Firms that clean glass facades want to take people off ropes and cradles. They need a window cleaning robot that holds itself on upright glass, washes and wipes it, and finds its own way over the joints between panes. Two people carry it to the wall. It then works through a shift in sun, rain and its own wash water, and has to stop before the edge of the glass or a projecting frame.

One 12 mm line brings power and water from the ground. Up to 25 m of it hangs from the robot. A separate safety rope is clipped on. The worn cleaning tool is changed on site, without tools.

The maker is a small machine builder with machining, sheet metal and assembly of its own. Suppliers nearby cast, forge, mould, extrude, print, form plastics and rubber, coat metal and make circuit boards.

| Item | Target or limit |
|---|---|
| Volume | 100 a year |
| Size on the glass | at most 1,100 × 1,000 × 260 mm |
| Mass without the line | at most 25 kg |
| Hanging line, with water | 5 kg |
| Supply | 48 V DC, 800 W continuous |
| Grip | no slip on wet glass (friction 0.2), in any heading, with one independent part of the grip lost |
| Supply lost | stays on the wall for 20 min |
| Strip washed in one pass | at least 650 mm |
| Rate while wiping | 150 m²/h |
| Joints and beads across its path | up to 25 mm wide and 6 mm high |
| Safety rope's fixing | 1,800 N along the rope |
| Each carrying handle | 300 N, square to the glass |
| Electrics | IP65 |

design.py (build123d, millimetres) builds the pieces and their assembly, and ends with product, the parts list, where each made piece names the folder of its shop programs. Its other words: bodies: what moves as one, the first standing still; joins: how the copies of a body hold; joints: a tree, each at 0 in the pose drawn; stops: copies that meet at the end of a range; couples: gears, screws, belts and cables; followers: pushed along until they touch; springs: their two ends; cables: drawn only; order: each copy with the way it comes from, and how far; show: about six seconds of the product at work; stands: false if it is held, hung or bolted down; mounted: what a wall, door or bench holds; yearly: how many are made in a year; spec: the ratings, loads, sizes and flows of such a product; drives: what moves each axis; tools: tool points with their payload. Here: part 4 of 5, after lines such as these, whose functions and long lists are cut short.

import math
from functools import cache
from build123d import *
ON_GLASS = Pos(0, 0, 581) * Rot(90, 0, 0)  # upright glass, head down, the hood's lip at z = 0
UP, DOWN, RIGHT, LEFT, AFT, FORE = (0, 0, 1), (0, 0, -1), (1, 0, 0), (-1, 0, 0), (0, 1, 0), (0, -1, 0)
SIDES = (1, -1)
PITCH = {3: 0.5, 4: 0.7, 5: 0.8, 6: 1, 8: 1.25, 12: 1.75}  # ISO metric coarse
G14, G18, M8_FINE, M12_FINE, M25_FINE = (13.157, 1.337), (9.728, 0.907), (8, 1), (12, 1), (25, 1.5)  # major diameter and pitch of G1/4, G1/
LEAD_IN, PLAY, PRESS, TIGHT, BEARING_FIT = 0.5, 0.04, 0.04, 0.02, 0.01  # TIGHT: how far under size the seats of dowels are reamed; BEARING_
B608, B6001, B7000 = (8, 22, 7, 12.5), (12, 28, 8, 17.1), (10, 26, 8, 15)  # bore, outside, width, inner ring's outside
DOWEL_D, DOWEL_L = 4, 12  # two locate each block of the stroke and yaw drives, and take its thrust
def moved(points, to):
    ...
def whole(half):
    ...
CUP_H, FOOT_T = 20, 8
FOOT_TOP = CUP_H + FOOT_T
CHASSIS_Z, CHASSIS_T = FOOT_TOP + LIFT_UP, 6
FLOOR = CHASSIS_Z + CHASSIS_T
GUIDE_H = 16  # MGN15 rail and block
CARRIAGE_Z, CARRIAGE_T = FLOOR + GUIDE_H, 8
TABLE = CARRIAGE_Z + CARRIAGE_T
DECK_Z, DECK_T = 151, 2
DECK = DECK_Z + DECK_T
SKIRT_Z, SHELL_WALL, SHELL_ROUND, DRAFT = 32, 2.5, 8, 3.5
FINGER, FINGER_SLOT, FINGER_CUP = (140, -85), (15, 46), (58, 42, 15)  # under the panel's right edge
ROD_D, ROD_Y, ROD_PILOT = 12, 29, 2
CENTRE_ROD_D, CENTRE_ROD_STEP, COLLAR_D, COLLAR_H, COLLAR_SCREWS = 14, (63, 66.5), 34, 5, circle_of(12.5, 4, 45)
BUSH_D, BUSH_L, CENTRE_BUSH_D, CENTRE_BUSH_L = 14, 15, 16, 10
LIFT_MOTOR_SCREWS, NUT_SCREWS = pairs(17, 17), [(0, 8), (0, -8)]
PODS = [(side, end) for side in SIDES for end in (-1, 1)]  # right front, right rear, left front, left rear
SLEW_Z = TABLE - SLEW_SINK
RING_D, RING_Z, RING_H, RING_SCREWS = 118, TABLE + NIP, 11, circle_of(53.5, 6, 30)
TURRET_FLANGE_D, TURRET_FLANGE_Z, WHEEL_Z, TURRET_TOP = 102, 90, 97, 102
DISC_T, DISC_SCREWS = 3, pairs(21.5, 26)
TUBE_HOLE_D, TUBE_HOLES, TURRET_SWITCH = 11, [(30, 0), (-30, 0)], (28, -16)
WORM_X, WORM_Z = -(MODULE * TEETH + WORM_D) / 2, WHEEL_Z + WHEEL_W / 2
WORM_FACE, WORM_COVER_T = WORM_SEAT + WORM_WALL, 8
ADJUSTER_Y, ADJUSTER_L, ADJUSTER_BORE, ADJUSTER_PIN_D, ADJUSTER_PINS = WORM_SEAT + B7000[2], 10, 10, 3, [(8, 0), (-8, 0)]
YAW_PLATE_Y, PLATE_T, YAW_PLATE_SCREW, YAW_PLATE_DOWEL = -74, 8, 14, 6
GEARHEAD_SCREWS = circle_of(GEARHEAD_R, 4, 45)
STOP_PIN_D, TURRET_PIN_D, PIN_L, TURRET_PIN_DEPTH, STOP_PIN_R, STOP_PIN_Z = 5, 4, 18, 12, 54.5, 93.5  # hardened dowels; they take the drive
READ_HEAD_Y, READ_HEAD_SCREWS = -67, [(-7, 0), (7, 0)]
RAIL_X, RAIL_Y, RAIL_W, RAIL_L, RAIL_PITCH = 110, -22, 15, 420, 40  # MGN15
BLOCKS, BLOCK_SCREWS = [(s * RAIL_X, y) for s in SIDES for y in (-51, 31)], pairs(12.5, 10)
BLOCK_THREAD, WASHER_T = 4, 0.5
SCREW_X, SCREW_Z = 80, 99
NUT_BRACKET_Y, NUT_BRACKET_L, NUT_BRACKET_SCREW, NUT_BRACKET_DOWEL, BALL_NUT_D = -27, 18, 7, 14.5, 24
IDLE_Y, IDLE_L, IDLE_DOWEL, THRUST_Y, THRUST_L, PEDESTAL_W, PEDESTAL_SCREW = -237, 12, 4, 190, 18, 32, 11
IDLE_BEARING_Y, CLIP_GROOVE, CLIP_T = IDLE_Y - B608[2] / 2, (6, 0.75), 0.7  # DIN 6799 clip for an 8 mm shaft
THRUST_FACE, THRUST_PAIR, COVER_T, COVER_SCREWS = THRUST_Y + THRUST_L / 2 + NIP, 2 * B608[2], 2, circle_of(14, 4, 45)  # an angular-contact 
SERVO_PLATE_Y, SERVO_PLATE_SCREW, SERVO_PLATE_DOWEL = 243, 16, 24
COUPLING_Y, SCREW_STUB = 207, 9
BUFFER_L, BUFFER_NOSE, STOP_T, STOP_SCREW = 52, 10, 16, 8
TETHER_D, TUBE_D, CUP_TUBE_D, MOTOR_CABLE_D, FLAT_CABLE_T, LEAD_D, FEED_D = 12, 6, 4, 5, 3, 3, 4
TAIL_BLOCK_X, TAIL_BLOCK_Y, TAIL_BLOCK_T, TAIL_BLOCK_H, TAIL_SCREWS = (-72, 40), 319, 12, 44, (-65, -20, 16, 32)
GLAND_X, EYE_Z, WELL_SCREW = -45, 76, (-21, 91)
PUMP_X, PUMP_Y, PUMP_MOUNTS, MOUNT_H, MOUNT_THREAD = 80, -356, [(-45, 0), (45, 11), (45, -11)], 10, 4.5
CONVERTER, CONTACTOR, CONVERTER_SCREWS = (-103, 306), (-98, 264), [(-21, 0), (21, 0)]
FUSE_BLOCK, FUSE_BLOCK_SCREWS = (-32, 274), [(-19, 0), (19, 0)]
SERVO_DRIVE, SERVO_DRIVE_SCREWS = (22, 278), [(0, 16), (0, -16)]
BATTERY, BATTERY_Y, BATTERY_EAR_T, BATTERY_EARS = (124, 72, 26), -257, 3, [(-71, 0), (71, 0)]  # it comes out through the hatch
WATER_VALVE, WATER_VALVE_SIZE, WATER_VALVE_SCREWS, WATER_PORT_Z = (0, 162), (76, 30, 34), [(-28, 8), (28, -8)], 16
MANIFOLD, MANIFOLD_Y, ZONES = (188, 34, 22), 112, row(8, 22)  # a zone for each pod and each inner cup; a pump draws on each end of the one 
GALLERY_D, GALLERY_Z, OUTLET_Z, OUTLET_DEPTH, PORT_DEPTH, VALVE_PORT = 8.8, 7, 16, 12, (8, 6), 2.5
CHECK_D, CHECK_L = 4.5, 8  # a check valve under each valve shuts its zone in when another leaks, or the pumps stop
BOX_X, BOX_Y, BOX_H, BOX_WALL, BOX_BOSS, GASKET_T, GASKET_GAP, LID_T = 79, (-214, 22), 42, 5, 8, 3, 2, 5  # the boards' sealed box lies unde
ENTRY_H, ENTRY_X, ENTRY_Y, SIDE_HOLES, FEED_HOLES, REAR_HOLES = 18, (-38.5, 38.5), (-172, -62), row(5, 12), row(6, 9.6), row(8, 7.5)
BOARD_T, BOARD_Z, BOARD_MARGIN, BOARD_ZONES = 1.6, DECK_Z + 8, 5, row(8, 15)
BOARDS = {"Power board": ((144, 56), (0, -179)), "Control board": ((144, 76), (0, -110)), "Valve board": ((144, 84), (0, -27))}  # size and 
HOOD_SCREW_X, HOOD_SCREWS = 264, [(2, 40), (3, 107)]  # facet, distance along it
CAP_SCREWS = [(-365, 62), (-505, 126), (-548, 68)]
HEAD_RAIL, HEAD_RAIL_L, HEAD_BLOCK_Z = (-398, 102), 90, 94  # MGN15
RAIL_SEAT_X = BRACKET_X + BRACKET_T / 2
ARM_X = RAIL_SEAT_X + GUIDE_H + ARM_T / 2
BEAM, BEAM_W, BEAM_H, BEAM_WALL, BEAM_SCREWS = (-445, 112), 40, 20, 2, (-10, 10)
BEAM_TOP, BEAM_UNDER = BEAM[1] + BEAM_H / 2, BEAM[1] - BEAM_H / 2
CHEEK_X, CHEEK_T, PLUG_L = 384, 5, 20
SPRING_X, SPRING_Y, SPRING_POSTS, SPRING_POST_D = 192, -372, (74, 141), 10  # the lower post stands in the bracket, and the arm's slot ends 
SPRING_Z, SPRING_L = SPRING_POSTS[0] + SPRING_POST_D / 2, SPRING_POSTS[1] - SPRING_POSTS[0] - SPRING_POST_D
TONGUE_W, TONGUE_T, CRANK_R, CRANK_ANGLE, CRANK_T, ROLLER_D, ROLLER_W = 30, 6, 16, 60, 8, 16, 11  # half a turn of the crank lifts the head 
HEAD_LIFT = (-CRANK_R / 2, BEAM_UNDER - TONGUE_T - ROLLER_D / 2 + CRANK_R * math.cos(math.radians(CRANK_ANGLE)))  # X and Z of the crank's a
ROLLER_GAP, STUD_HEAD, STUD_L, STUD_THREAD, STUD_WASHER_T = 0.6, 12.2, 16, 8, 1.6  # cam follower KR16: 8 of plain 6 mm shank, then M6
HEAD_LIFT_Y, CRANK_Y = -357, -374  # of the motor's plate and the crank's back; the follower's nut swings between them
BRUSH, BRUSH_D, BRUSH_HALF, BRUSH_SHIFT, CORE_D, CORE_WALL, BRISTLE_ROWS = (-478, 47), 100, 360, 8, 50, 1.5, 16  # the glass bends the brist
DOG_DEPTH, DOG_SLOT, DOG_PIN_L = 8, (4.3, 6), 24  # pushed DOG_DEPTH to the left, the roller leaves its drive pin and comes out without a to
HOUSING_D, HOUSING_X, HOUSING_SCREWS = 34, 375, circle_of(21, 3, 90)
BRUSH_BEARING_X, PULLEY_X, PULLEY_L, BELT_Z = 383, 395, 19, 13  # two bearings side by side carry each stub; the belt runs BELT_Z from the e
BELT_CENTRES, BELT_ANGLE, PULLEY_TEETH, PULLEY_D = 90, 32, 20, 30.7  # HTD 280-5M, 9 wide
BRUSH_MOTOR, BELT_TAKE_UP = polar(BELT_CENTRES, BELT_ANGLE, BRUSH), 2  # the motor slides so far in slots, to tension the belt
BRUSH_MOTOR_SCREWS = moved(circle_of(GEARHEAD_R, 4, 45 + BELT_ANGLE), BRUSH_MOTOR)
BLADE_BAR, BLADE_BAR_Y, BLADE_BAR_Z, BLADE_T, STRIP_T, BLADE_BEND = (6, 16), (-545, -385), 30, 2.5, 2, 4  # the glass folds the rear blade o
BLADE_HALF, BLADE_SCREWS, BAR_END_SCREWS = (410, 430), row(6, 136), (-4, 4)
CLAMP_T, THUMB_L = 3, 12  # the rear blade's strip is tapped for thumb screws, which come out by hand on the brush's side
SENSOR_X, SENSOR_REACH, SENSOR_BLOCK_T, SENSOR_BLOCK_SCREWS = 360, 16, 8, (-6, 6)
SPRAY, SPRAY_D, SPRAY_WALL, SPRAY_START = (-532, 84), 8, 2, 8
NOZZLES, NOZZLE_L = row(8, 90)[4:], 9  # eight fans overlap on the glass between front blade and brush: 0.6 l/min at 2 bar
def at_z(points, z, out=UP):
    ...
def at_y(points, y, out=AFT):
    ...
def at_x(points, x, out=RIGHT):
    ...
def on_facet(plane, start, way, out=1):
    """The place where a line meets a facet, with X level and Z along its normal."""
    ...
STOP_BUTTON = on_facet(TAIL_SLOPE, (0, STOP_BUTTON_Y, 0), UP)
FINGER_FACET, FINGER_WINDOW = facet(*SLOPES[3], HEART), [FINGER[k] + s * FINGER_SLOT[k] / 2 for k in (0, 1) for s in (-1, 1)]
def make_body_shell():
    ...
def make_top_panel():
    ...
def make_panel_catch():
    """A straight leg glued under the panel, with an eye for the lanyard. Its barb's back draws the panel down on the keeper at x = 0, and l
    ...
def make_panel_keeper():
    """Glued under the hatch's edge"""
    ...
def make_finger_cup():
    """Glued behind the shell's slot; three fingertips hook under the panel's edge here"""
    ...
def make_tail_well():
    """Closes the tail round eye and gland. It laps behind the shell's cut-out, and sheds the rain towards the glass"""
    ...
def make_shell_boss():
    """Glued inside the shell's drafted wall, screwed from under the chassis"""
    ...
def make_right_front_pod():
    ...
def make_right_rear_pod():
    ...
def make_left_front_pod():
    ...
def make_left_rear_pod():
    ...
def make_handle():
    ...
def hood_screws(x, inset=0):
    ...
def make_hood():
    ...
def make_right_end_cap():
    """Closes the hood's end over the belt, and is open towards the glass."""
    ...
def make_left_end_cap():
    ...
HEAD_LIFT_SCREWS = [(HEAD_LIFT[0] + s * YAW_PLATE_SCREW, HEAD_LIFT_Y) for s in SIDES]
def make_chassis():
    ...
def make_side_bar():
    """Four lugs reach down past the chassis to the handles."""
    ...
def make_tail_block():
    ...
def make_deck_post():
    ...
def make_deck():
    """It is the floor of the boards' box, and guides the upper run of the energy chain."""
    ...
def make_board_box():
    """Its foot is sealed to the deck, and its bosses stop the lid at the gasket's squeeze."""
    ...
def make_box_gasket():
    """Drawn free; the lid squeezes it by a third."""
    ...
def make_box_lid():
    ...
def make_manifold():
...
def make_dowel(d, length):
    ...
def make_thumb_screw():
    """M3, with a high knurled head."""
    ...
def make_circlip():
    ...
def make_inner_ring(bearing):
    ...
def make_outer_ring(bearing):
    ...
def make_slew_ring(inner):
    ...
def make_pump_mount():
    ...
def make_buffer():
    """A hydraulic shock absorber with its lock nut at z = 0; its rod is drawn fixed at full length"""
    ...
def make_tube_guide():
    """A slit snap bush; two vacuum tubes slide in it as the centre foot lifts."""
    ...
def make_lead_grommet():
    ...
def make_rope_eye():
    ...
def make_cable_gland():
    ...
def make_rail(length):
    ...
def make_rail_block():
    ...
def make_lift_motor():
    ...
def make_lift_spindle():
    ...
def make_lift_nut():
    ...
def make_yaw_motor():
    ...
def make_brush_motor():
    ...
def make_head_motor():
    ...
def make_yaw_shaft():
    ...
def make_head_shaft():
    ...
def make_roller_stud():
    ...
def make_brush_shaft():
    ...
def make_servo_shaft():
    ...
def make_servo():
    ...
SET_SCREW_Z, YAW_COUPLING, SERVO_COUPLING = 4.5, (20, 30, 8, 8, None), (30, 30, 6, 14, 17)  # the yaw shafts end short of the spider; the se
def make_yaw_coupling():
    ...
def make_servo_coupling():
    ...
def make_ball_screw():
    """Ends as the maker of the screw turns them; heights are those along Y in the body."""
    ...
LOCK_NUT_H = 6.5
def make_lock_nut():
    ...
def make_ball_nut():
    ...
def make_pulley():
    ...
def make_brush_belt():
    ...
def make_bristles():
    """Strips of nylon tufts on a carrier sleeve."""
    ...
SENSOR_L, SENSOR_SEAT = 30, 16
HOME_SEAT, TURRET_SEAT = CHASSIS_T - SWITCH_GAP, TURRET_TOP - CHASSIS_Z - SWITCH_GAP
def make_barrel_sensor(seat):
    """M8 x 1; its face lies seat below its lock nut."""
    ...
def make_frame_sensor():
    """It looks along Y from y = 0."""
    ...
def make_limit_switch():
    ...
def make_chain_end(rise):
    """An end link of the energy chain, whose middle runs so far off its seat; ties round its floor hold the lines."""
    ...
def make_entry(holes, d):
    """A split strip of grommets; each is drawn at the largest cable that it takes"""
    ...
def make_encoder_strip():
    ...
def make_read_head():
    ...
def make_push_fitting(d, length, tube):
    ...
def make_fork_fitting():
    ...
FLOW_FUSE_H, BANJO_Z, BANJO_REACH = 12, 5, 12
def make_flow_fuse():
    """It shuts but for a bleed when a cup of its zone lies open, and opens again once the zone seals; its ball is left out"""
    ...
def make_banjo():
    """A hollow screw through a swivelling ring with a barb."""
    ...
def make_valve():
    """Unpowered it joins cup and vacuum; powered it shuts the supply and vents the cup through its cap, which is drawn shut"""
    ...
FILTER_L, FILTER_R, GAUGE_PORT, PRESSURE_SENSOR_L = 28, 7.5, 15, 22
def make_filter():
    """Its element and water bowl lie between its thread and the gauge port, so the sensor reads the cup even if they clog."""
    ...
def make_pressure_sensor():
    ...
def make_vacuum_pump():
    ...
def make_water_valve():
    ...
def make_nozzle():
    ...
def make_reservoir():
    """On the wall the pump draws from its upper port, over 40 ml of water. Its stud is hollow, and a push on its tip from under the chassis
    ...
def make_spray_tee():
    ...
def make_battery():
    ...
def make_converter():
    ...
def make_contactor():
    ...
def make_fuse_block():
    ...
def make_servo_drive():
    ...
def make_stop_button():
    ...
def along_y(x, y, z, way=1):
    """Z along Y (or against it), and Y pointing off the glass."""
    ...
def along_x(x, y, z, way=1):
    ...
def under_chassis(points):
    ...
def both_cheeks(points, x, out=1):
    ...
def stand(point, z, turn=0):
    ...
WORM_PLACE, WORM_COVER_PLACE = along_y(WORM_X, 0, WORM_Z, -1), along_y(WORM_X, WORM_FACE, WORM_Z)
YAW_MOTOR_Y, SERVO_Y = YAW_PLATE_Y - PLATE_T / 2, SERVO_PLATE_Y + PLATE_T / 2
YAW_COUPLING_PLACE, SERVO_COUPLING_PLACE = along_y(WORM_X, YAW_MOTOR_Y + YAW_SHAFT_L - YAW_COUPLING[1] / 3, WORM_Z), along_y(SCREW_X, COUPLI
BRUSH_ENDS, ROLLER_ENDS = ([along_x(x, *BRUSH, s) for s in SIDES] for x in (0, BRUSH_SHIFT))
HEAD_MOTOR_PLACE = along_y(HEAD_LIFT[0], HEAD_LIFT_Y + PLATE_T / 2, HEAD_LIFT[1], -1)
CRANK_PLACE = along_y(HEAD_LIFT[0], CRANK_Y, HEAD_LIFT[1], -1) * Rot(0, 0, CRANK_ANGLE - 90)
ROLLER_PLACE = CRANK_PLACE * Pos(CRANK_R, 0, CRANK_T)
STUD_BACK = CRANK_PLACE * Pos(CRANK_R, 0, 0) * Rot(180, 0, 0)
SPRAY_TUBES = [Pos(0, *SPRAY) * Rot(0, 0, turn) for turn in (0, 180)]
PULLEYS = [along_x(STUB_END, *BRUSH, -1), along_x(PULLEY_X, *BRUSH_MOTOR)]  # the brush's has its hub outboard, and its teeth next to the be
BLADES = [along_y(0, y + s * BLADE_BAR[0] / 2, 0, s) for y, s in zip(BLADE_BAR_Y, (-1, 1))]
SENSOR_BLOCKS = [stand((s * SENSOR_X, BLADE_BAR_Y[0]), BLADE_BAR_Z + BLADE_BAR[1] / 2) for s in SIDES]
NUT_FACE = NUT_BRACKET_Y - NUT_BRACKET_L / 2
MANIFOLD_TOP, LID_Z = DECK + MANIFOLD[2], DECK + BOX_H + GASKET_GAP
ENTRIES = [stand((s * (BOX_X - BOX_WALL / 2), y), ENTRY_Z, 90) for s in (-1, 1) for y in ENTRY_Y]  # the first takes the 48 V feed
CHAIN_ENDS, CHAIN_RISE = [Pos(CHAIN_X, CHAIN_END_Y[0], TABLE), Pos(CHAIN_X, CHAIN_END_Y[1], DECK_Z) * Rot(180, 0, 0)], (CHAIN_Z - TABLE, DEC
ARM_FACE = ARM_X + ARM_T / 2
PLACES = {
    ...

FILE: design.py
    "Head rail screw": both_cheeks(HEAD_RAIL_SCREWS, RAIL_SEAT_X + 5.5),
    "Head block": [along_x(s * RAIL_SEAT_X, HEAD_RAIL[0], HEAD_BLOCK_Z, s) for s in SIDES],
    "Head block washer": both_cheeks(HEAD_BLOCK_SCREWS, ARM_FACE),
    "Head block screw": both_cheeks(HEAD_BLOCK_SCREWS, ARM_FACE + WASHER_T),
    "Head arm": [Pos(s * ARM_X, 0, 0) for s in SIDES],
    "Lower spring post": both_cheeks([(SPRING_Y, SPRING_POSTS[0])], RAIL_SEAT_X),
    "Upper spring post": both_cheeks([(SPRING_Y, SPRING_POSTS[1])], ARM_FACE),
    "Head spring": at_z(whole([(SPRING_X, SPRING_Y)]), SPRING_Z),
    "Head lift screw": under_chassis(HEAD_LIFT_SCREWS),
    "Head motor screw": at_y(moved(GEARHEAD_SCREWS, HEAD_LIFT), HEAD_LIFT_Y - PLATE_T / 2, FORE),
    "Tongue screw": at_z(moved(TONGUE_HOLES, (0, BEAM[0])), BEAM_UNDER + BEAM_WALL),
    "Hood rib": [Pos(s * HOOD_SCREW_X, 0, 0) for s in SIDES],
    "Beam screw": at_z(moved(BEAM_HOLES, (0, BEAM[0])), BEAM_TOP - BEAM_WALL, DOWN),
    "Beam plug": [Pos(s * PLUG_X, *BEAM) for s in SIDES],
    "Plug screw": at_z(whole([(PLUG_X, BEAM[0])]), BEAM_TOP),
    "Head cheek": [Pos(CHEEK_X, 0, 0), Pos(-CHEEK_X - CHEEK_T, 0, 0)],
    "Cheek screw": both_cheeks([(y, BEAM[1]) for y in BEAM_BOLTS], CHEEK_X + CHEEK_T),
    "Brush hub": ROLLER_ENDS,
    "Brush housing": BRUSH_ENDS,
    "Brush bearing": [p * Pos(0, 0, BRUSH_BEARING_X + k * B6001[2]) for p in BRUSH_ENDS for k in range(2)],
    "Lip seal": [p * Pos(0, 0, HOUSING_X + LEAD_IN) for p in BRUSH_ENDS],
    "Housing screw": [p * Pos(*hole, HOUSING_FLANGE) for p in BRUSH_ENDS for hole in HOUSING_SCREWS],
    "Brush motor washer": at_x(BRUSH_MOTOR_SCREWS, CHEEK_X + CHEEK_T),
    "Brush motor screw": at_x(BRUSH_MOTOR_SCREWS, CHEEK_X + CHEEK_T + WASHER_T),
    "Pulley": PULLEYS,
    "Blade bar": [Pos(0, BLADE_BAR_Y[0], BLADE_BAR_Z)],
    "Rear bar": [Pos(0, BLADE_BAR_Y[1], BLADE_BAR_Z)],
    "Blade bar screw": both_cheeks(BLADE_BAR_BOLTS, CHEEK_X + CHEEK_T),
    "Blade strip": [BLADES[0] * Pos(0, 0, BLADE_T)],
    "Rear strip": [BLADES[1] * Pos(0, 0, BLADE_T)],
    "Blade screw": [BLADES[0] * Pos(x, BLADE_BAR_Z, BLADE_T + STRIP_T) for x in BLADE_SCREWS],
    "Thumb screw": [BLADES[1] * Pos(x, BLADE_BAR_Z, -BLADE_BAR[0]) * Rot(180, 0, 0) for x in BLADE_SCREWS],
    "Sensor block": SENSOR_BLOCKS,
    "Sensor block screw": [p * Pos(k, 0, SENSOR_BLOCK_T) for p in SENSOR_BLOCKS for k in SENSOR_BLOCK_SCREWS],
    "Spray tube": SPRAY_TUBES,
    "Nozzle": [p * seat for p in SPRAY_TUBES for seat in at_z([(x, 0) for x in NOZZLES], -SPRAY_D / 2, DOWN)],
    "Spray screw": both_cheeks([SPRAY], CHEEK_X + CHEEK_T),
    "Cap screw": both_cheeks(CAP_SCREWS, CHEEK_X, -1),
    "Hood screw": [p for s in SIDES for p in hood_screws(s * HOOD_SCREW_X)],
}
PLACES |= {copy: PLACES[beside] for copy, beside in {
    "Lift spindle": "Lift motor", "Outer lip": "Outer cup", "Centre lip": "Centre cup", "Mirrored centre cup": "Centre cup", "Mirrored centre lip": "Centre cup",
    "Worm bearing inner": "Worm bearing", "Thrust bearing inner": "Thrust bearing", "Screw bearing inner": "Screw bearing", "Brush bearing inner": "Brush bearing"}.items()}

# Screws: head, thread and length. Those in metal, the set screws and the cups' studs go in with thread locker, which no join names
SCREWS = {
    "Rail screw": ("cap", 3, 10), "Tail screw": ("cap", 6, 16), "Well screw": ("button", 4, 10), "Side bar screw": ("button", 4, 10), "Handle screw": ("button", 5, 12), "Lift block screw": ("cap", 4, 14),
    "Lift motor screw": ("cap", 3, 10), "Lift nut screw": ("cap", 3, 12), "Rod screw": ("button", 6, 16), "Flange screw": ("cap", 5, 12), "Washer screw": ("button", 5, 10), "Carriage screw": ("cap", 3, 12),
    "Disc screw": ("cap", 3, 10), "Ring screw": ("button", 4, 16), "Wheel screw": ("cap", 4, 10), "Worm block screw": ("button", 4, 14), "Worm cover screw": ("cap", 3, 14), "Yaw plate screw": ("button", 4, 14),
    "Gearhead screw": ("cap", 3, 14), "Read head screw": ("cap", 3, 14), "Nut bracket screw": ("button", 5, 16), "Ball nut screw": ("cap", 4, 20), "Pedestal screw": ("cap", 5, 16),
    "Thrust cover screw": ("button", 3, 8), "Servo plate screw": ("button", 4, 12), "Servo screw": ("cap", 4, 14), "End stop screw": ("button", 5, 16), "Limit switch screw": ("button", 3, 10),
    "Chain screw": ("button", 3, 12), "Deck chain screw": ("button", 3, 6), "Pump screw": ("button", 4, 6), "Unit screw": ("button", 4, 12), "Post screw": ("button", 5, 16), "Deck screw": ("button", 5, 10),
    "Board screw": ("button", 3, 6), "Lid screw": ("button", 3, 10), "Battery screw": ("button", 4, 8), "Deck unit screw": ("button", 4, 10), "Valve screw": ("cap", 3, 14), "Shell screw": ("button", 4, 12),
    "Head bracket screw": ("button", 5, 16), "Head rail screw": ("cap", 3, 12), "Head block screw": ("cap", 3, 12), "Head lift screw": ("button", 4, 12), "Head motor screw": ("cap", 3, 14),
    "Tongue screw": ("cap", 4, 8), "Beam screw": ("cap", 4, 10), "Plug screw": ("button", 4, 12), "Cheek screw": ("button", 5, 16), "Housing screw": ("button", 3, 10), "Brush motor screw": ("cap", 3, 12),
    "Blade bar screw": ("cap", 3, 12), "Blade screw": ("button", 3, 10), "Sensor block screw": ("cap", 3, 14), "Spray screw": ("button", 5, 12), "Hood screw": ("button", 3, 8),
    "Cup screw": ("button", 5, 12), "Frame sensor screw": ("cap", 3, 18),
    "Box screw": ("tapping", 3.5, 9.5), "Pod screw": ("tapping", 3.5, 9.5), "Cap screw": ("tapping", 3.5, 13)}
SCREW_STANDARD = {"cap": "ISO4762 M", "button": "ISO7380 M", "tapping": "TAPPING "}


def placed(name, piece):
    return [ON_GLASS * place * piece for place in PLACES[name]]


def screws(name):
    head, d, length = SCREWS[name]
    return placed(name, make_tapping_screw(length) if head == "tapping" else {"cap": make_cap_screw, "button": make_button_screw}[head](d, length))


if __name__ == "__main__":
    assembly = Compound(children=[
        # covers
        ON_GLASS * make_body_shell(),  # Body shell-1
        ON_GLASS * make_top_panel(),  # Top panel-1
        ON_GLASS * make_right_front_pod(),  # Right front pod-1
        ON_GLASS * make_right_rear_pod(),  # Right rear pod-1
        ON_GLASS * make_left_front_pod(),  # Left front pod-1
        ON_GLASS * make_left_rear_pod(),  # Left rear pod-1
        ON_GLASS * make_hood(),  # Hood-1
        ON_GLASS * make_right_end_cap(),  # Right end cap-1
        ON_GLASS * make_left_end_cap(),  # Left end cap-1
        *placed("Handle", make_handle()),  # Handle
        *placed("Panel catch", make_panel_catch()),  # Panel catch
        *placed("Panel keeper", make_panel_keeper()),  # Panel keeper
        ON_GLASS * on_facet(FINGER_FACET.offset(-SHELL_WALL), (*FINGER, 0), UP) * make_finger_cup(),  # Finger cup-1
        ON_GLASS * make_tail_well(),  # Tail well-1
        *placed("Shell boss", make_shell_boss()),  # Shell boss
        *placed("Boss insert", make_sleeve(4, 5, -8, 0)),  # Boss insert
        ON_GLASS * STOP_BUTTON * make_stop_button(),  # Stop button-1
        ON_GLASS * STOP_BUTTON * Pos(0, 0, -SHELL_WALL - 4) * make_nut(16, 19, 4),  # Stop button nut-1
        # chassis
        ON_GLASS * Pos(0, 0, CHASSIS_Z) * make_chassis(),  # Chassis-1
        *placed("Side bar", make_side_bar()),  # Side bar
        *placed("Datum pin", make_dowel(DOWEL_D, 8)),  # Datum pin
        *placed("Chassis dowel", make_dowel(DOWEL_D, DOWEL_L)),  # Chassis dowel
        ON_GLASS * Pos(0, TAIL_BLOCK_Y, FLOOR) * make_tail_block(),  # Tail block-1
        ON_GLASS * along_y(0, TAIL_BLOCK_Y + TAIL_BLOCK_T / 2, EYE_Z) * make_rope_eye(),  # Rope eye-1
        ON_GLASS * along_y(0, TAIL_BLOCK_Y - TAIL_BLOCK_T / 2, EYE_Z, -1) * make_nut(12, 18, 6),  # Eye nut-1
        ON_GLASS * along_y(GLAND_X, TAIL_BLOCK_Y + TAIL_BLOCK_T / 2, EYE_Z) * make_cable_gland(),  # Cable gland-1
        # lifts, feet and cups
        *placed("Lift block", make_lift_block()),  # Lift block
        *placed("Upper bush", make_sleeve(ROD_D, BUSH_D + PRESS, 0, BUSH_L)),  # Upper bush
        *placed("Lower bush", make_sleeve(ROD_D, BUSH_D + PRESS, 0, BUSH_L)),  # Lower bush
        *placed("Centre bush", make_sleeve(CENTRE_ROD_D, CENTRE_BUSH_D + PRESS, 0, CENTRE_BUSH_L)),  # Centre bush
        *placed("Lift motor", make_lift_motor()),  # Lift motor
        *placed("Lift spindle", make_lift_spindle()),  # Lift spindle
        *placed("Lift nut", make_lift_nut()),  # Lift nut
        *placed("Pod rod", make_pod_rod()),  # Pod rod
        *placed("Centre rod", make_centre_rod()),  # Centre rod
        *placed("Stop washer", make_sleeve(5.3, 15, 0, 1.2)),  # Stop washer
        *placed("Pod foot", make_pod_foot()),  # Pod foot
        ON_GLASS * Pos(0, 0, CUP_H) * make_centre_foot(),  # Centre foot-1
        *placed("Outer cup", make_outer_cup()),  # Outer cup
        *placed("Outer lip", make_outer_lip()),  # Outer lip
        *placed("Centre cup", make_centre_cup()),  # Centre cup
        *placed("Centre lip", make_centre_lip()),  # Centre lip
        *placed("Mirrored centre cup", make_mirrored_centre_cup()),  # Mirrored centre cup
        *placed("Mirrored centre lip", make_mirrored_centre_lip()),  # Mirrored centre lip
        *placed("Fork fitting", make_fork_fitting()),  # Fork fitting
        *placed("Cup fitting", make_push_fitting(5, 4, CUP_TUBE_D)),  # Cup fitting
        *placed("Banjo", make_banjo()),  # Banjo
        *placed("Home switch", make_barrel_sensor(HOME_SEAT)),  # Home switch
        ON_GLASS * stand(TURRET_SWITCH, TURRET_TOP, 30) * make_barrel_sensor(TURRET_SEAT),  # Turret switch-1
        # yaw
        ON_GLASS * Pos(0, 0, CARRIAGE_Z) * make_carriage(),  # Carriage-1
        ON_GLASS * make_turret(),  # Turret-1
        ON_GLASS * Pos(0, 0, SLEW_Z) * make_slew_ring(False),  # Yaw bearing-1
        ON_GLASS * Pos(0, 0, SLEW_Z) * make_slew_ring(True),  # Yaw bearing inner-1
        ON_GLASS * Pos(0, 0, SLEW_Z - DISC_T) * make_clamp_disc(),  # Clamp disc-1
        ON_GLASS * Pos(0, 0, RING_Z) * make_bearing_ring(),  # Bearing ring-1
        *placed("Yaw stop pin", make_dowel(STOP_PIN_D, PIN_L)),  # Yaw stop pin
        ON_GLASS * along_y(0, TURRET_FLANGE_D / 2 - TURRET_PIN_DEPTH, STOP_PIN_Z) * make_dowel(TURRET_PIN_D, PIN_L),  # Turret pin-1
        *placed("Tube guide", make_tube_guide()),  # Tube guide
        ON_GLASS * Pos(0, 0, WHEEL_Z) * make_worm_wheel(),  # Worm wheel-1
        ON_GLASS * WORM_PLACE * make_worm(),  # Worm-1
        ON_GLASS * Pos(WORM_X, 0, TABLE) * make_worm_block(),  # Worm block-1
        ON_GLASS * make_grease_case(),  # Grease case-1
        *placed("Worm bearing", make_outer_ring(B7000)),  # Worm bearing
        *placed("Worm bearing inner", make_inner_ring(B7000)),  # Worm bearing inner
        ON_GLASS * WORM_COVER_PLACE * make_worm_cover(),  # Worm cover-1
        ON_GLASS * along_y(WORM_X, ADJUSTER_Y, WORM_Z) * make_worm_adjuster(),  # Worm adjuster-1
        ON_GLASS * PLACES["Adjuster screw"][0] * make_set_screw(),  # Adjuster screw-1
        *placed("Carriage dowel", make_dowel(DOWEL_D, DOWEL_L)),  # Carriage dowel
        ON_GLASS * YAW_COUPLING_PLACE * make_yaw_coupling(),  # Yaw coupling-1
        ON_GLASS * stand((WORM_X, YAW_PLATE_Y), TABLE, 180) * make_yaw_motor_plate(),  # Yaw motor plate-1
        ON_GLASS * along_y(WORM_X, YAW_MOTOR_Y, WORM_Z) * Rot(0, 0, 180) * make_yaw_motor(),  # Yaw motor-1
        ON_GLASS * along_y(WORM_X, YAW_MOTOR_Y, WORM_Z) * make_yaw_shaft(),  # Yaw shaft-1
        ON_GLASS * Rot(0, 0, -125) * make_encoder_strip(),  # Encoder strip-1
        ON_GLASS * Pos(0, READ_HEAD_Y, TABLE) * make_read_head(),  # Read head-1
        # stroke
        ON_GLASS * CHAIN_ENDS[0] * make_chain_end(CHAIN_RISE[0]),  # Carriage chain end-1
        ON_GLASS * CHAIN_ENDS[1] * make_chain_end(CHAIN_RISE[1]),  # Deck chain end-1
        *placed("Rail", make_rail(RAIL_L)),  # Rail
        *placed("Rail block", make_rail_block()),  # Rail block
        ON_GLASS * Pos(SCREW_X, NUT_BRACKET_Y, TABLE) * make_nut_bracket(),  # Nut bracket-1
        ON_GLASS * along_y(SCREW_X, NUT_FACE, SCREW_Z) * make_ball_nut(),  # Ball nut-1
        ON_GLASS * along_y(SCREW_X, 0, SCREW_Z) * make_ball_screw(),  # Ball screw-1
        ON_GLASS * Pos(SCREW_X, THRUST_Y, FLOOR) * make_thrust_block(),  # Thrust block-1
        ON_GLASS * Pos(SCREW_X, IDLE_Y, FLOOR) * make_idle_block(),  # Idle block-1
        *placed("Thrust bearing", make_outer_ring(B608)),  # Thrust bearing
        *placed("Thrust bearing inner", make_inner_ring(B608)),  # Thrust bearing inner
        ON_GLASS * PLACES["Screw bearing"][0] * make_outer_ring(B608),  # Screw bearing-1
        ON_GLASS * PLACES["Screw bearing"][0] * make_inner_ring(B608),  # Screw bearing inner-1
        ON_GLASS * along_y(SCREW_X, IDLE_BEARING_Y, SCREW_Z, -1) * make_circlip(),  # Circlip-1
        ON_GLASS * along_y(SCREW_X, THRUST_FACE, SCREW_Z) * make_thrust_cover(),  # Thrust cover-1
        ON_GLASS * along_y(SCREW_X, THRUST_FACE, SCREW_Z) * make_lock_nut(),  # Lock nut-1
        ON_GLASS * SERVO_COUPLING_PLACE * make_servo_coupling(),  # Servo coupling-1
        ON_GLASS * along_y(SCREW_X, 0, SCREW_Z) * make_coupling_guard(),  # Coupling guard-1
        ON_GLASS * Pos(SCREW_X, SERVO_PLATE_Y, FLOOR) * make_servo_plate(),  # Servo plate-1
        ON_GLASS * along_y(SCREW_X, SERVO_Y, SCREW_Z, -1) * make_servo(),  # Servo-1
        ON_GLASS * along_y(SCREW_X, SERVO_Y, SCREW_Z, -1) * make_servo_shaft(),  # Servo shaft-1
        *placed("End stop", make_end_stop()),  # End stop
        *placed("Buffer", make_buffer()),  # Buffer
        *placed("Limit switch", make_limit_switch()),  # Limit switch
        *placed("Set screw", make_set_screw()),  # Set screw
        # air, water and electrics
        *placed("Pump mount", make_pump_mount()),  # Pump mount
        *placed("Vacuum pump", make_vacuum_pump()),  # Vacuum pump
        *placed("Reservoir", make_reservoir()),  # Reservoir
        ON_GLASS * stand(CONTACTOR, FLOOR) * make_contactor(),  # Contactor-1
        ON_GLASS * stand(CONVERTER, FLOOR) * make_converter(),  # Converter-1
        ON_GLASS * stand(FUSE_BLOCK, FLOOR) * make_fuse_block(),  # Fuse block-1
        ON_GLASS * stand(SERVO_DRIVE, FLOOR) * make_servo_drive(),  # Servo drive-1
        *placed("Edge sensor", make_barrel_sensor(SENSOR_SEAT)),  # Edge sensor
        *placed("Frame sensor", make_frame_sensor()),  # Frame sensor
        *placed("Lead grommet", make_lead_grommet()),  # Lead grommet
        *placed("Deck post", make_deck_post()),  # Deck post
        ON_GLASS * Pos(0, 0, DECK_Z) * make_deck(),  # Deck-1
        *placed("Standoff", make_sleeve(3, 4.2, 0, BOARD_Z - DECK_Z)),  # Standoff
        *placed("Clinch nut", make_sleeve(4, 5.4, -0.9, 0, (7.9, 0, 2))),  # Clinch nut
        *placed("Chain nut", make_sleeve(3, 4.2, -0.9, 0, (6.3, 0, 1.5))),  # Chain nut
        ON_GLASS * stand(WATER_VALVE, DECK) * make_water_valve(),  # Water valve-1
        ON_GLASS * Pos(0, BATTERY_Y, DECK) * make_battery(),  # Battery-1
        ON_GLASS * Pos(0, MANIFOLD_Y, DECK) * make_manifold(),  # Manifold-1
        *placed("Check valve", make_sleeve(VALVE_PORT, CHECK_D, -CHECK_L, 0)),  # Check valve
        *placed("Valve", make_valve()),  # Valve
        *placed("Flow fuse", make_flow_fuse()),  # Flow fuse
        *placed("Filter", make_filter()),  # Filter
        *placed("Pressure sensor", make_pressure_sensor()),  # Pressure sensor
        *placed("Manifold fitting", make_push_fitting(G18[0], 6, TUBE_D)),  # Manifold fitting
        ON_GLASS * stand(BOARDS["Power board"][1], BOARD_Z) * make_power_board(),  # Power board-1

        ON_GLASS * stand(BOARDS["Control board"][1], BOARD_Z) * make_control_board(),  # Control board-1
        ON_GLASS * stand(BOARDS["Valve board"][1], BOARD_Z) * make_valve_board(),  # Valve board-1
        ON_GLASS * Pos(0, 0, DECK) * make_board_box(),  # Board box-1
        *placed("Box insert", make_sleeve(3, 4, -6, 0)),  # Box insert
        *placed("Side entry", make_entry(SIDE_HOLES, 6)),  # Side entry
        ON_GLASS * ENTRIES[0] * make_entry(FEED_HOLES, 6),  # Feed entry-1
        *placed("Rear entry", make_entry(REAR_HOLES, 2.5)),  # Rear entry
        ON_GLASS * Pos(0, 0, DECK + BOX_H) * make_box_gasket(),  # Box gasket-1
        ON_GLASS * Pos(0, 0, LID_Z) * make_box_lid(),  # Box lid-1
        # head
        *placed("Head bracket", make_head_bracket()),  # Head bracket
        *placed("Head rail", make_rail(HEAD_RAIL_L)),  # Head rail
        *placed("Head block", make_rail_block()),  # Head block
        *placed("Head arm", make_head_arm()),  # Head arm
        *placed("Lower spring post", make_spring_post(SPRING_X - RAIL_SEAT_X)),  # Lower spring post
        *placed("Upper spring post", make_spring_post(SPRING_X - ARM_FACE)),  # Upper spring post
        *placed("Head spring", make_head_spring()),  # Head spring
        ON_GLASS * Pos(HEAD_LIFT[0], HEAD_LIFT_Y, FLOOR) * make_head_lift_plate(),  # Head lift plate-1
        ON_GLASS * HEAD_MOTOR_PLACE * Rot(0, 0, 180) * make_head_motor(),  # Head motor-1
        ON_GLASS * HEAD_MOTOR_PLACE * Rot(0, 0, CRANK_ANGLE - 90) * make_head_shaft(),  # Head shaft-1
        ON_GLASS * CRANK_PLACE * make_head_crank(),  # Head crank-1
        ON_GLASS * PLACES["Crank screw"][0] * make_set_screw(),  # Crank screw-1
        ON_GLASS * ROLLER_PLACE * make_roller_stud(),  # Roller stud-1
        ON_GLASS * ROLLER_PLACE * make_sleeve(10, ROLLER_D, ROLLER_GAP, ROLLER_GAP + ROLLER_W),  # Crank roller-1
        ON_GLASS * STUD_BACK * make_sleeve(6.4, 12, 0, STUD_WASHER_T),  # Roller washer-1
        ON_GLASS * STUD_BACK * Pos(0, 0, STUD_WASHER_T) * make_nut(6, 10, 5.2),  # Roller nut-1
        ON_GLASS * Pos(0, 0, BEAM_UNDER - TONGUE_T) * make_head_tongue(),  # Head tongue-1
        ON_GLASS * Pos(0, *BEAM) * make_head_beam(),  # Head beam-1
        *placed("Beam plug", make_beam_plug()),  # Beam plug
        *placed("Hood rib", make_hood_rib()),  # Hood rib
        *placed("Head cheek", make_head_cheek()),  # Head cheek
        ON_GLASS * ROLLER_ENDS[0] * make_brush_core(),  # Brush core-1
        ON_GLASS * ROLLER_ENDS[0] * make_bristles(),  # Bristles-1
        *placed("Brush hub", make_brush_hub()),  # Brush hub
        ON_GLASS * BRUSH_ENDS[0] * make_drive_stub(),  # Drive stub-1
        ON_GLASS * BRUSH_ENDS[1] * make_idle_stub(),  # Idle stub-1
        ON_GLASS * BRUSH_ENDS[0] * Pos(0, DOG_PIN_L / 2, DOG_PIN_X) * Rot(90, 0, 0) * make_dowel(DOWEL_D, DOG_PIN_L),  # Drive pin-1
        ON_GLASS * BRUSH_ENDS[1] * Pos(0, 0, IDLE_FACE) * make_brush_spring(),  # Brush spring-1
        *placed("Brush housing", make_brush_housing()),  # Brush housing
        *placed("Brush bearing", make_outer_ring(B6001)),  # Brush bearing
        *placed("Brush bearing inner", make_inner_ring(B6001)),  # Brush bearing inner
        *placed("Lip seal", make_sleeve(15, B6001[1], 0, 6)),  # Lip seal
        ON_GLASS * along_x(CHEEK_X, *BRUSH_MOTOR) * Rot(0, 0, 90 + BELT_ANGLE) * make_brush_motor(),  # Brush motor-1
        ON_GLASS * along_x(CHEEK_X, *BRUSH_MOTOR) * make_brush_shaft(),  # Brush shaft-1
        *placed("Pulley", make_pulley()),  # Pulley
        ON_GLASS * along_x(PULLEY_X, *BRUSH) * Rot(0, 0, BELT_ANGLE) * make_brush_belt(),  # Brush belt-1
        *placed("Blade bar", make_blade_bar()),  # Blade bar
        *placed("Rear bar", make_rear_bar()),  # Rear bar
        ON_GLASS * BLADES[0] * make_front_blade(),  # Front blade-1
        ON_GLASS * BLADES[1] * make_rear_blade(),  # Rear blade-1
        *placed("Blade strip", make_blade_strip()),  # Blade strip
        *placed("Rear strip", make_rear_strip()),  # Rear strip
        *placed("Sensor block", make_sensor_block()),  # Sensor block
        *placed("Spray tube", make_spray_tube()),  # Spray tube
        *placed("Nozzle", make_nozzle()),  # Nozzle
        ON_GLASS * Pos(0, *SPRAY) * make_spray_tee(),  # Spray tee-1
        # screws
        *screws("Rail screw"),  # Rail screw
        *screws("Tail screw"),  # Tail screw
        *screws("Well screw"),  # Well screw
        *screws("Side bar screw"),  # Side bar screw
        *screws("Handle screw"),  # Handle screw
        *screws("Lift block screw"),  # Lift block screw
        *screws("Lift motor screw"),  # Lift motor screw
        *screws("Lift nut screw"),  # Lift nut screw
        *screws("Rod screw"),  # Rod screw
        *screws("Flange screw"),  # Flange screw
        *screws("Cup screw"),  # Cup screw
        *screws("Washer screw"),  # Washer screw
        *placed("Carriage washer", make_sleeve(3.2, 7, 0, WASHER_T)),  # Carriage washer
        *screws("Carriage screw"),  # Carriage screw
        *screws("Disc screw"),  # Disc screw
        *screws("Ring screw"),  # Ring screw
        *screws("Wheel screw"),  # Wheel screw
        *screws("Worm block screw"),  # Worm block screw
        *screws("Worm cover screw"),  # Worm cover screw
        *screws("Yaw plate screw"),  # Yaw plate screw
        *screws("Gearhead screw"),  # Gearhead screw
        *screws("Read head screw"),  # Read head screw
        *screws("Nut bracket screw"),  # Nut bracket screw
        *screws("Ball nut screw"),  # Ball nut screw
        *screws("Pedestal screw"),  # Pedestal screw
        *screws("Thrust cover screw"),  # Thrust cover screw
        *screws("Servo plate screw"),  # Servo plate screw
        *screws("Servo screw"),  # Servo screw
        *screws("End stop screw"),  # End stop screw
        *screws("Limit switch screw"),  # Limit switch screw
        *screws("Chain screw"),  # Chain screw
        *screws("Deck chain screw"),  # Deck chain screw
        *screws("Pump screw"),  # Pump screw
        *screws("Unit screw"),  # Unit screw
        *screws("Post screw"),  # Post screw
        *screws("Deck screw"),  # Deck screw
        *screws("Board screw"),  # Board screw
        *screws("Box screw"),  # Box screw
        *screws("Lid screw"),  # Lid screw
        *screws("Battery screw"),  # Battery screw
        *screws("Deck unit screw"),  # Deck unit screw
        *screws("Valve screw"),  # Valve screw
        *screws("Shell screw"),  # Shell screw
        *screws("Head bracket screw"),  # Head bracket screw
        *screws("Head rail screw"),  # Head rail screw
        *placed("Head block washer", make_sleeve(3.2, 7, 0, WASHER_T)),  # Head block washer
        *screws("Head block screw"),  # Head block screw
        *screws("Head lift screw"),  # Head lift screw
        *screws("Head motor screw"),  # Head motor screw
        *screws("Tongue screw"),  # Tongue screw
        *screws("Beam screw"),  # Beam screw
        *screws("Plug screw"),  # Plug screw
        *screws("Cheek screw"),  # Cheek screw
        *screws("Housing screw"),  # Housing screw
        *placed("Brush motor washer", make_sleeve(3.2, 7, 0, WASHER_T)),  # Brush motor washer
        *screws("Brush motor screw"),  # Brush motor screw
        *screws("Blade bar screw"),  # Blade bar screw
        *screws("Blade screw"),  # Blade screw
        *placed("Thumb screw", make_thumb_screw()),  # Thumb screw
        *screws("Sensor block screw"),  # Sensor block screw
        *screws("Frame sensor screw"),  # Frame sensor screw
        *screws("Spray screw"),  # Spray screw
        *screws("Hood screw"),  # Hood screw
        *screws("Pod screw"),  # Pod screw
        *screws("Cap screw"),  # Cap screw
    ])


# ---------------------------------------------------------------- pieces

def heading(way):
    return [round(v, 6) + 0 for v in (ON_GLASS * Pos(way)).position - ON_GLASS.position]


def world(point):
    return [round(v, 3) + 0 for v in (ON_GLASS * Pos(point)).position]


def copies(*names):
    return [f"{name}-{k + 1}" for name in names for k in range(len(PLACES.get(name, [name])))]


def share(k, among, *names):
    """The copies that go to the k-th of so many equal units."""
    return [c for name in names for n in [len(PLACES[name]) // among] for c in copies(name)[k * n:(k + 1) * n]]


def thread(male, d, start, end, pitch=None):
    return {"male": male, "d": d, "pitch": pitch or PITCH[d], "from": list(start), "to": list(end)}


def tapped(d, points, z0, z1, pitch=None):
    return [thread(False, d, (*p, z0), (*p, z1), pitch) for p in points]


def nose(d, z0, z1, pitch=None):
    return [thread(True, d, (0, 0, z0), (0, 0, z1), pitch)]


def set_screw_holes(d, bores, heights):
    return [thread(False, 4, (0, d / 2, z), (0, bore / 2, z)) for bore, z in zip(bores, heights)]


def bought(name, grams, material, finish, threads=()):
    return {"bought": name, "grams": grams, "material": material, "finish": finish, **({"threads": threads} if threads else {})}


AL, SHEET_AL, STAINLESS, FREE_STAINLESS, EPDM = "aluminium 6061-T6", "aluminium 5052-H32", "stainless steel 304", "stainless steel 303", "rubber EPDM"
HARD_STAINLESS = "stainless steel 420"
GREY, WHITE, BLACK = "#a09c98 paint", "#f4f1f0 paint", "black plastic"
MADE = [  # material, finish, pieces
    ("ABS", GREY, ["Body shell"]),
    ("ABS", WHITE, ["Top panel"]),
    ("PA12", WHITE, ["Right front pod", "Right rear pod", "Left front pod", "Left rear pod", "Right end cap", "Left end cap"]),
    ("PA12", "white plastic", ["Panel catch", "Panel keeper", "Shell boss", "Coupling guard", "Grease case", "Board box"]),
    ("PA12", GREY, ["Finger cup", "Tail well"]),
    ("PC", "clear", ["Box lid"]),
    ("foam", "black rubber", ["Box gasket"]),
    (SHEET_AL, GREY, ["Hood"]),
    (SHEET_AL, "aluminium", ["Deck"]),
    (AL, "black anodised", ["Outer cup", "Centre cup", "Mirrored centre cup", "Pod foot"]),
    (AL, "aluminium", ["Chassis", "Side bar", "Tail block", "Deck post", "Lift block", "Centre foot", "Carriage", "Turret", "Clamp disc", "Bearing ring", "Worm block", "Worm cover", "Yaw motor plate",
                       "Nut bracket", "Thrust block", "Thrust cover", "Idle block", "Servo plate", "End stop", "Head bracket", "Head arm", "Head lift plate", "Head crank", "Head tongue", "Head beam",
                       "Beam plug", "Hood rib", "Head cheek", "Brush core", "Brush hub", "Brush housing", "Blade bar", "Rear bar", "Blade strip", "Rear strip", "Sensor block", "Manifold"]),
    (STAINLESS, "stainless steel", ["Handle", "Spray tube", "Head spring", "Brush spring"]),
    (FREE_STAINLESS, "stainless steel", ["Pod rod", "Drive stub", "Idle stub", "Worm adjuster"]),
    (HARD_STAINLESS, "stainless steel", ["Centre rod"]),
    (EPDM, "#c8c8c4 rubber", ["Outer lip", "Centre lip", "Mirrored centre lip"]),
    (EPDM, "#8c8878 rubber", ["Front blade", "Rear blade"]),
    ("FR4", "green plastic", list(BOARDS))]
PIECES = {name: {"folder": name.lower().replace(" ", "_"), "material": material, "finish": finish} for material, finish, names in MADE for name in names}
PIECES["Panel catch"]["flexible"] = True
PIECES["Outer cup"]["threads"] = nose(G14[0], CUP_H + 2.5, FOOT_TOP, G14[1])
PIECES["Pod foot"]["threads"] = tapped(G14[0], FOOT_CUPS, 0, FOOT_T, G14[1])
PIECES["Worm adjuster"]["threads"] = nose(M25_FINE[0], 0, ADJUSTER_L, M25_FINE[1])
PIECES["Worm cover"]["threads"] = tapped(M25_FINE[0], [(0, 0)], 0, WORM_COVER_T, M25_FINE[1])

LIFT_UNIT = "flat brushless lead screw actuator 48 V 80 W, Tr8 x 2, IP65, with Hall sensors and CAN driver"
YAW_UNIT = "brushless gear motor 42 mm 48 V 100 W, 3000 rpm, planetary 7:1, IP65, with spring brake, Hall sensors and CAN driver"
BRUSH_UNIT = "brushless gear motor 42 mm 48 V 100 W, planetary 10:1, IP65, with Hall sensors and CAN driver"
HEAD_UNIT = "brushless gear motor 42 mm 48 V 30 W, 3000 rpm, planetary 50:1, IP65, with absolute output encoder and CAN driver"
SERVO_UNIT = "servo motor 60 mm 48 V 400 W 1.27 N m, IP65, with spring brake and absolute encoder"
BALL_SCREW, GUIDE, SLEW = "ball screw 12 x 10 with flanged nut, stainless", "linear guide MGN15C, stainless", "crossed-roller bearing RA8008UU"
THRUST, WORM_THRUST = (f"sealed stainless angular-contact ball bearing {size}" for size in ("708A, 8 x 22 x 7", "7000A, 10 x 26 x 8"))
WORM_SET = "worm gear set module 1.5, 80:1, centres 70: hardened and ground stainless worm, throated bronze wheel, bored and turned by its maker"
HEAD_GUIDE, FOLLOWER, PROXIMITY = "linear guide MGN15C x 90, stainless", "sealed stainless cam follower KR16", "inductive switch M8 x 1 24 V with lock nut, factor 1, IP67, range "
CHAIN = "energy chain 12 x 36, radius 28, 230 long, with two end links"
PIECES |= {name: {"bought": f"{SCREW_STANDARD[head]}{d}x{length}", "material": STAINLESS, "finish": "stainless steel"} for name, (head, d, length) in SCREWS.items()}
PIECES["Hood screw"]["finish"] = "blackened steel"
PIECES |= {name: {"bought": standard} for standard, names in {
    "INSERT M4x8": ["Boss insert"], "INSERT M3x6": ["Box insert"], "ISO4035 M12": ["Eye nut"], "ISO7089 M3": ["Carriage washer", "Head block washer"], "ISO4026 M4x6": ["Set screw", "Crank screw"],
    "DIN6799 6": ["Circlip"], "STANDOFF M3x8": ["Standoff"], "CLINCH M4": ["Clinch nut"], "CLINCH M3": ["Chain nut"], "BEARING 608": ["Screw bearing", "Screw bearing inner"]}.items() for name in names}
PIECES |= {name: {"bought": f"ISO2338 {DOWEL_D}x{length}", "material": STAINLESS, "finish": "stainless steel"}
           for name, length in (("Datum pin", 8), ("Chassis dowel", DOWEL_L), ("Carriage dowel", DOWEL_L), ("Drive pin", DOG_PIN_L))}
PIECES |= {name: {"bought": standard, "material": STAINLESS, "finish": "stainless steel"} for name, standard in (("Roller washer", "ISO7089 M6"), ("Roller nut", "ISO4032 M6"), ("Brush motor washer", "ISO7089 M3"))}
PIECES |= {name: {"bought": "BEARING 6001", "material": HARD_STAINLESS, "finish": "stainless steel"} for name in ("Brush bearing", "Brush bearing inner")}
PIECES |= {
    "Stop button": bought("emergency stop button 16 mm, two NC contacts 24 V 1 A, IP65", 25, "PA6", "red plastic", nose(16, -12, 0, 1)),
    "Stop button nut": bought("panel nut M16 x 1", 2, "PA6", BLACK, tapped(16, [(0, 0)], 0, 4, 1)),
    "Rope eye": bought("eye bolt DIN 580 M12", 150, STAINLESS, "stainless steel", nose(12, -20.5, 0)),
    "Cable gland": bought("cable gland M25 x 1.5 with strain relief, IP68", 25, "PA6", BLACK, nose(M25_FINE[0], -TAIL_BLOCK_T, 0, M25_FINE[1])),
    "Upper bush": bought("wrapped stainless bush with PTFE lining, ISO 3547 12 x 14 x 15", 4, "stainless steel 316", "stainless steel"),
    "Lower bush": bought("wrapped stainless bush with PTFE lining, ISO 3547 12 x 14 x 15", 4, "stainless steel 316", "stainless steel"),
    "Centre bush": bought("wrapped stainless bush with PTFE lining, ISO 3547 14 x 16 x 10", 3.5, "stainless steel 316", "stainless steel"),
    "Lower spring post": bought("spring post M6, 10 x 43", 27, STAINLESS, "stainless steel", nose(6, -8, 0)),
    "Upper spring post": bought("spring post M6, 10 x 19", 12, STAINLESS, "stainless steel", nose(6, -8, 0)),
    "Roller stud": bought(FOLLOWER, 10, HARD_STAINLESS, "stainless steel", nose(6, -STUD_L, STUD_THREAD - STUD_L)),
    "Crank roller": bought(FOLLOWER, 10, HARD_STAINLESS, "stainless steel"),
    "Thumb screw": bought("knurled thumb screw M3 x 12, high head", 4, STAINLESS, "stainless steel", nose(3, -THUMB_L, 0)),
    "Adjuster screw": bought("set screw M4 x 6 with brass tip", 0.5, STAINLESS, "stainless steel", nose(4, -6, 0)),
    "Stop washer": bought("large washer ISO 7093 M5", 1.5, STAINLESS, "stainless steel"),
    "Lock nut": bought("bearing lock nut M8 x 1 with brass-tipped locking screw", 6, "steel C45", "blackened steel", tapped(M8_FINE[0], [(0, 0)], 0, LOCK_NUT_H, M8_FINE[1])),
    "Thrust bearing": bought(THRUST, 8, HARD_STAINLESS, "stainless steel"),
    "Thrust bearing inner": bought(THRUST, 4, HARD_STAINLESS, "stainless steel"),
    "Worm bearing": bought(WORM_THRUST, 13, HARD_STAINLESS, "stainless steel"),
    "Worm bearing inner": bought(WORM_THRUST, 6, HARD_STAINLESS, "stainless steel"),
    "Worm": bought(WORM_SET, 137, HARD_STAINLESS, "stainless steel"),
    "Worm wheel": bought(WORM_SET, 373, "phosphor bronze", "bronze"),
    "Yaw stop pin": bought("hardened dowel pin ISO 8734 5 x 18", 2.7, HARD_STAINLESS, "stainless steel"),
    "Turret pin": bought("hardened dowel pin ISO 8734 4 x 18", 1.7, HARD_STAINLESS, "stainless steel"),
    "Lead grommet": bought("rubber grommet, bore 5, for a 10 mm hole in 6 mm plate", 0.7, EPDM, "black rubber"),
    "Tube guide": bought("nylon snap bush 9 x 11 x 30", 1, "PA6", "white plastic"),
    "Lift motor": bought(LIFT_UNIT, 220, AL, "black paint"),
    "Lift spindle": bought(LIFT_UNIT, 80, STAINLESS, "stainless steel"),
    "Lift nut": bought(LIFT_UNIT, 14, "phosphor bronze", "bronze", tapped(3, NUT_SCREWS, 0, 4)),
    "Yaw bearing": bought(SLEW, 58, "bearing steel 100Cr6", "steel"),
    "Yaw bearing inner": bought(SLEW, 52, "bearing steel 100Cr6", "steel"),
    "Yaw motor": bought(YAW_UNIT, 670, AL, "black paint", tapped(3, GEARHEAD_SCREWS, 0, -8)),
    "Yaw shaft": bought(YAW_UNIT, 40, "steel C45", "steel"),
    "Brush motor": bought(BRUSH_UNIT, 590, AL, "black paint", tapped(3, GEARHEAD_SCREWS, 0, -8)),
    "Brush shaft": bought(BRUSH_UNIT, 45, STAINLESS, "stainless steel"),
    "Head motor": bought(HEAD_UNIT, 380, AL, "black paint", tapped(3, GEARHEAD_SCREWS, 0, -8)),
    "Head shaft": bought(HEAD_UNIT, 40, STAINLESS, "stainless steel"),
    "Servo": bought(SERVO_UNIT, 1440, AL, "black paint"),
    "Servo shaft": bought(SERVO_UNIT, 55, "steel C45", "steel"),
    "Yaw coupling": bought("jaw coupling 20 x 30, bores 8 and 8", 20, AL, "aluminium", set_screw_holes(YAW_COUPLING[0], YAW_COUPLING[2:4], (SET_SCREW_Z, YAW_COUPLING[1] - SET_SCREW_Z))),
    "Servo coupling": bought("bellows coupling 30 x 30, 4 N m, bores 6 and 14", 40, AL, "aluminium", set_screw_holes(SERVO_COUPLING[0], SERVO_COUPLING[2:4], (SET_SCREW_Z, SERVO_COUPLING[1] - SET_SCREW_Z))),
    "Ball screw": bought(BALL_SCREW, 350, HARD_STAINLESS, "stainless steel", nose(M8_FINE[0], THRUST_FACE, COUPLING_Y - 0.5, M8_FINE[1])),
    "Ball nut": bought(BALL_SCREW, 140, HARD_STAINLESS, "stainless steel"),
    "Rail": bought(GUIDE, 440, HARD_STAINLESS, "stainless steel"),
    "Rail block": bought(GUIDE, 59, HARD_STAINLESS, "stainless steel", tapped(3, BLOCK_SCREWS, GUIDE_H, GUIDE_H - BLOCK_THREAD)),
    "Head rail": bought(HEAD_GUIDE, 95, HARD_STAINLESS, "stainless steel"),
    "Head block": bought(HEAD_GUIDE, 59, HARD_STAINLESS, "stainless steel", tapped(3, BLOCK_SCREWS, GUIDE_H, GUIDE_H - BLOCK_THREAD)),
    "Carriage chain end": bought(CHAIN, 35, "PA6", BLACK),
    "Deck chain end": bought(CHAIN, 30, "PA6", BLACK),
    "Buffer": bought("hydraulic shock absorber M12 x 1, stroke 12, 12 J, with lock nut", 40, STAINLESS, "stainless steel", nose(M12_FINE[0], -STOP_T, 0, M12_FINE[1])),
    "Pump mount": bought("rubber bobbin 10 x 10, M4 male and female", 3, "rubber NBR", "black rubber", nose(4, -6, 0) + tapped(4, [(0, 0)], MOUNT_H, MOUNT_H - MOUNT_THREAD)),
    "Pulley": bought("timing pulley HTD 20-5M-09, bore 8", 28, AL, "aluminium", set_screw_holes(20, [8], [SET_SCREW_Z])),
    "Brush belt": bought("timing belt HTD 280-5M-09", 10, "rubber CR", "black rubber"),
    "Bristles": bought("nylon strip brush sleeve 50 x 100 x 720", 605, "PA6", "#3a5f9e plastic"),
    "Lip seal": bought("shaft seal 15 x 28 x 6", 4, "rubber NBR", "black rubber"),
    "Encoder strip": bought("self-adhesive absolute magnetic scale, two nonius tracks, 6 x 63", 2, "rubber NBR", "black rubber"),
    "Read head": bought("absolute magnetic encoder read head 5 V, IP67", 10, "PA6", BLACK, tapped(3, READ_HEAD_SCREWS, 0, 8)),
    "Home switch": bought(PROXIMITY + "2 mm", 12, STAINLESS, "stainless steel", nose(M8_FINE[0], -HOME_SEAT, 0, M8_FINE[1])),
    "Turret switch": bought("long " + PROXIMITY + "2 mm", 18, STAINLESS, "stainless steel", nose(M8_FINE[0], -TURRET_SEAT, 0, M8_FINE[1])),
    "Limit switch": bought("flat inductive sensor 24 V, normally closed, factor 1, IP67, range 5 mm", 12, "PBT-GF30", BLACK),
    "Edge sensor": bought("optical reflex sensor M8 x 1 24 V with lock nut, IP67", 12, STAINLESS, "stainless steel", nose(M8_FINE[0], -SENSOR_SEAT, 0, M8_FINE[1])),
    "Frame sensor": bought("flat ultrasonic sensor 24 V, 31 x 23 x 12, range 20 to 250 mm, IP67", 12, "PBT-GF30", BLACK),
    "Flow fuse": bought("self-resetting vacuum flow fuse M5, shuts at 8 l/min to a bleed of 1.5 l/min", 4, "brass C360", "nickel", nose(5, -4, 0) + tapped(5, [(0, 0)], FLOW_FUSE_H, FLOW_FUSE_H - 5.5)),
    "Fork fitting": bought("push-in Y fitting M5, two 4 mm tubes", 8, "PBT-GF30", BLACK, nose(5, -4, 0)),
    "Cup fitting": bought("push-in fitting M5, 4 mm tube", 5, "brass C360", "nickel", nose(5, -4, 0)),
    "Manifold fitting": bought("push-in fitting G1/8 with check valve, 6 mm tube, its poppet left out", 10, "brass C360", "nickel", nose(G18[0], -6, 0, G18[1])),
    "Banjo": bought("banjo fitting M5 with barb for 4 mm tube", 6, "brass C360", "nickel", nose(5, -4, 0)),
    "Check valve": bought("press-in check valve cartridge 4.5 x 8, opens at 2 kPa, its poppet left out", 0.5, STAINLESS, "stainless steel"),
    "Nozzle": bought("flat fan nozzle M4, 80 degrees, 0.075 l/min at 2 bar", 2, STAINLESS, "stainless steel", nose(4, -2.5, 0)),
    "Spray tee": bought("push-in tee 8 - 6 - 8", 10, "acetal (POM)", BLACK),
    "Valve": bought("3/2 solenoid valve 24 V 2 W, manifold mount, normally open, IP65", 38, "PBT-GF30", BLACK),
    "Filter": bought("vacuum filter and water separator M5 for 4 mm tube, with gauge port", 7, "PA12", "clear", nose(5, -4, 0) + [thread(False, 5, (0, FILTER_R, GAUGE_PORT), (0, FILTER_R - 5, GAUGE_PORT))]),
    "Pressure sensor": bought("vacuum sensor M5, 0 to -100 kPa, 5 V, IP67", 8, STAINLESS, "stainless steel", nose(5, -4, 0)),
    "Vacuum pump": bought("diaphragm vacuum pump 24 V 12 W, 12 l/min, -85 kPa, IP65", 260, "PBT-GF30", "dark grey plastic"),
    "Reservoir": bought("vacuum reservoir 50 ml with check valve, water trap and drain", 45, "PA12", "clear", nose(6, -6, 0)),
    "Water valve": bought("water solenoid valve 24 V 4 W, normally closed, with strainer, 2 bar regulator and flow switch, IP65", 110, "PBT-GF30", "dark grey plastic", tapped(4, WATER_VALVE_SCREWS, 0, 10)),
    "Side entry": bought("split cable entry strip, five grommets 3 to 6 mm, IP65", 9, "TPE", "black rubber"),
    "Feed entry": bought("split cable entry strip, six grommets 3 to 6 mm, IP65", 9, "TPE", "black rubber"),
    "Rear entry": bought("split cable entry strip, eight grommets 2.5 mm, IP65", 10, "TPE", "black rubber"),
    "Battery": bought("lithium-ion pack 6S 22 V 2.6 Ah in a flanged IP65 case, with protection, thermistor, switch, and a charger that stops at 23.4 V", 420, "ABS", "blue plastic"),
    "Converter": bought("DC converter 48 V to 24 V 100 W, potted, IP67", 120, AL, "aluminium", tapped(4, CONVERTER_SCREWS, 0, 10)),
    "Contactor": bought("sealed DC contactor 48 V 50 A, coil 24 V 2 W, IP67", 120, "PA6", BLACK, tapped(4, CONVERTER_SCREWS, 0, 10)),
    "Fuse block": bought("sealed fuse and terminal box 48 V, fuses 30 A and 5 A, IP67", 60, "PA6", BLACK, tapped(4, FUSE_BLOCK_SCREWS, 0, 10)),
    "Servo drive": bought("potted servo drive 48 V 10 A, 30 A peak, IP65, with braking resistor, brake output, safe torque off and CAN", 160, AL, "black paint", tapped(4, SERVO_DRIVE_SCREWS, 0, 10))}


# ---------------------------------------------------------------- links and joints

POD_NAMES = [f"{'right' if side > 0 else 'left'} {'rear' if end > 0 else 'front'}" for side, end in PODS]
LIFT_NAMES, CENTRE = [*POD_NAMES, "centre"], len(PODS)
ON_FOOT, ON_GUIDE = ("Lift nut", "Lift nut screw", "Stop washer", "Washer screw"), ("Upper bush", "Lift motor", "Lift motor screw")
INNER_CUPS, INNER_LIPS = ("Centre cup", "Mirrored centre cup"), ("Centre lip", "Mirrored centre lip")
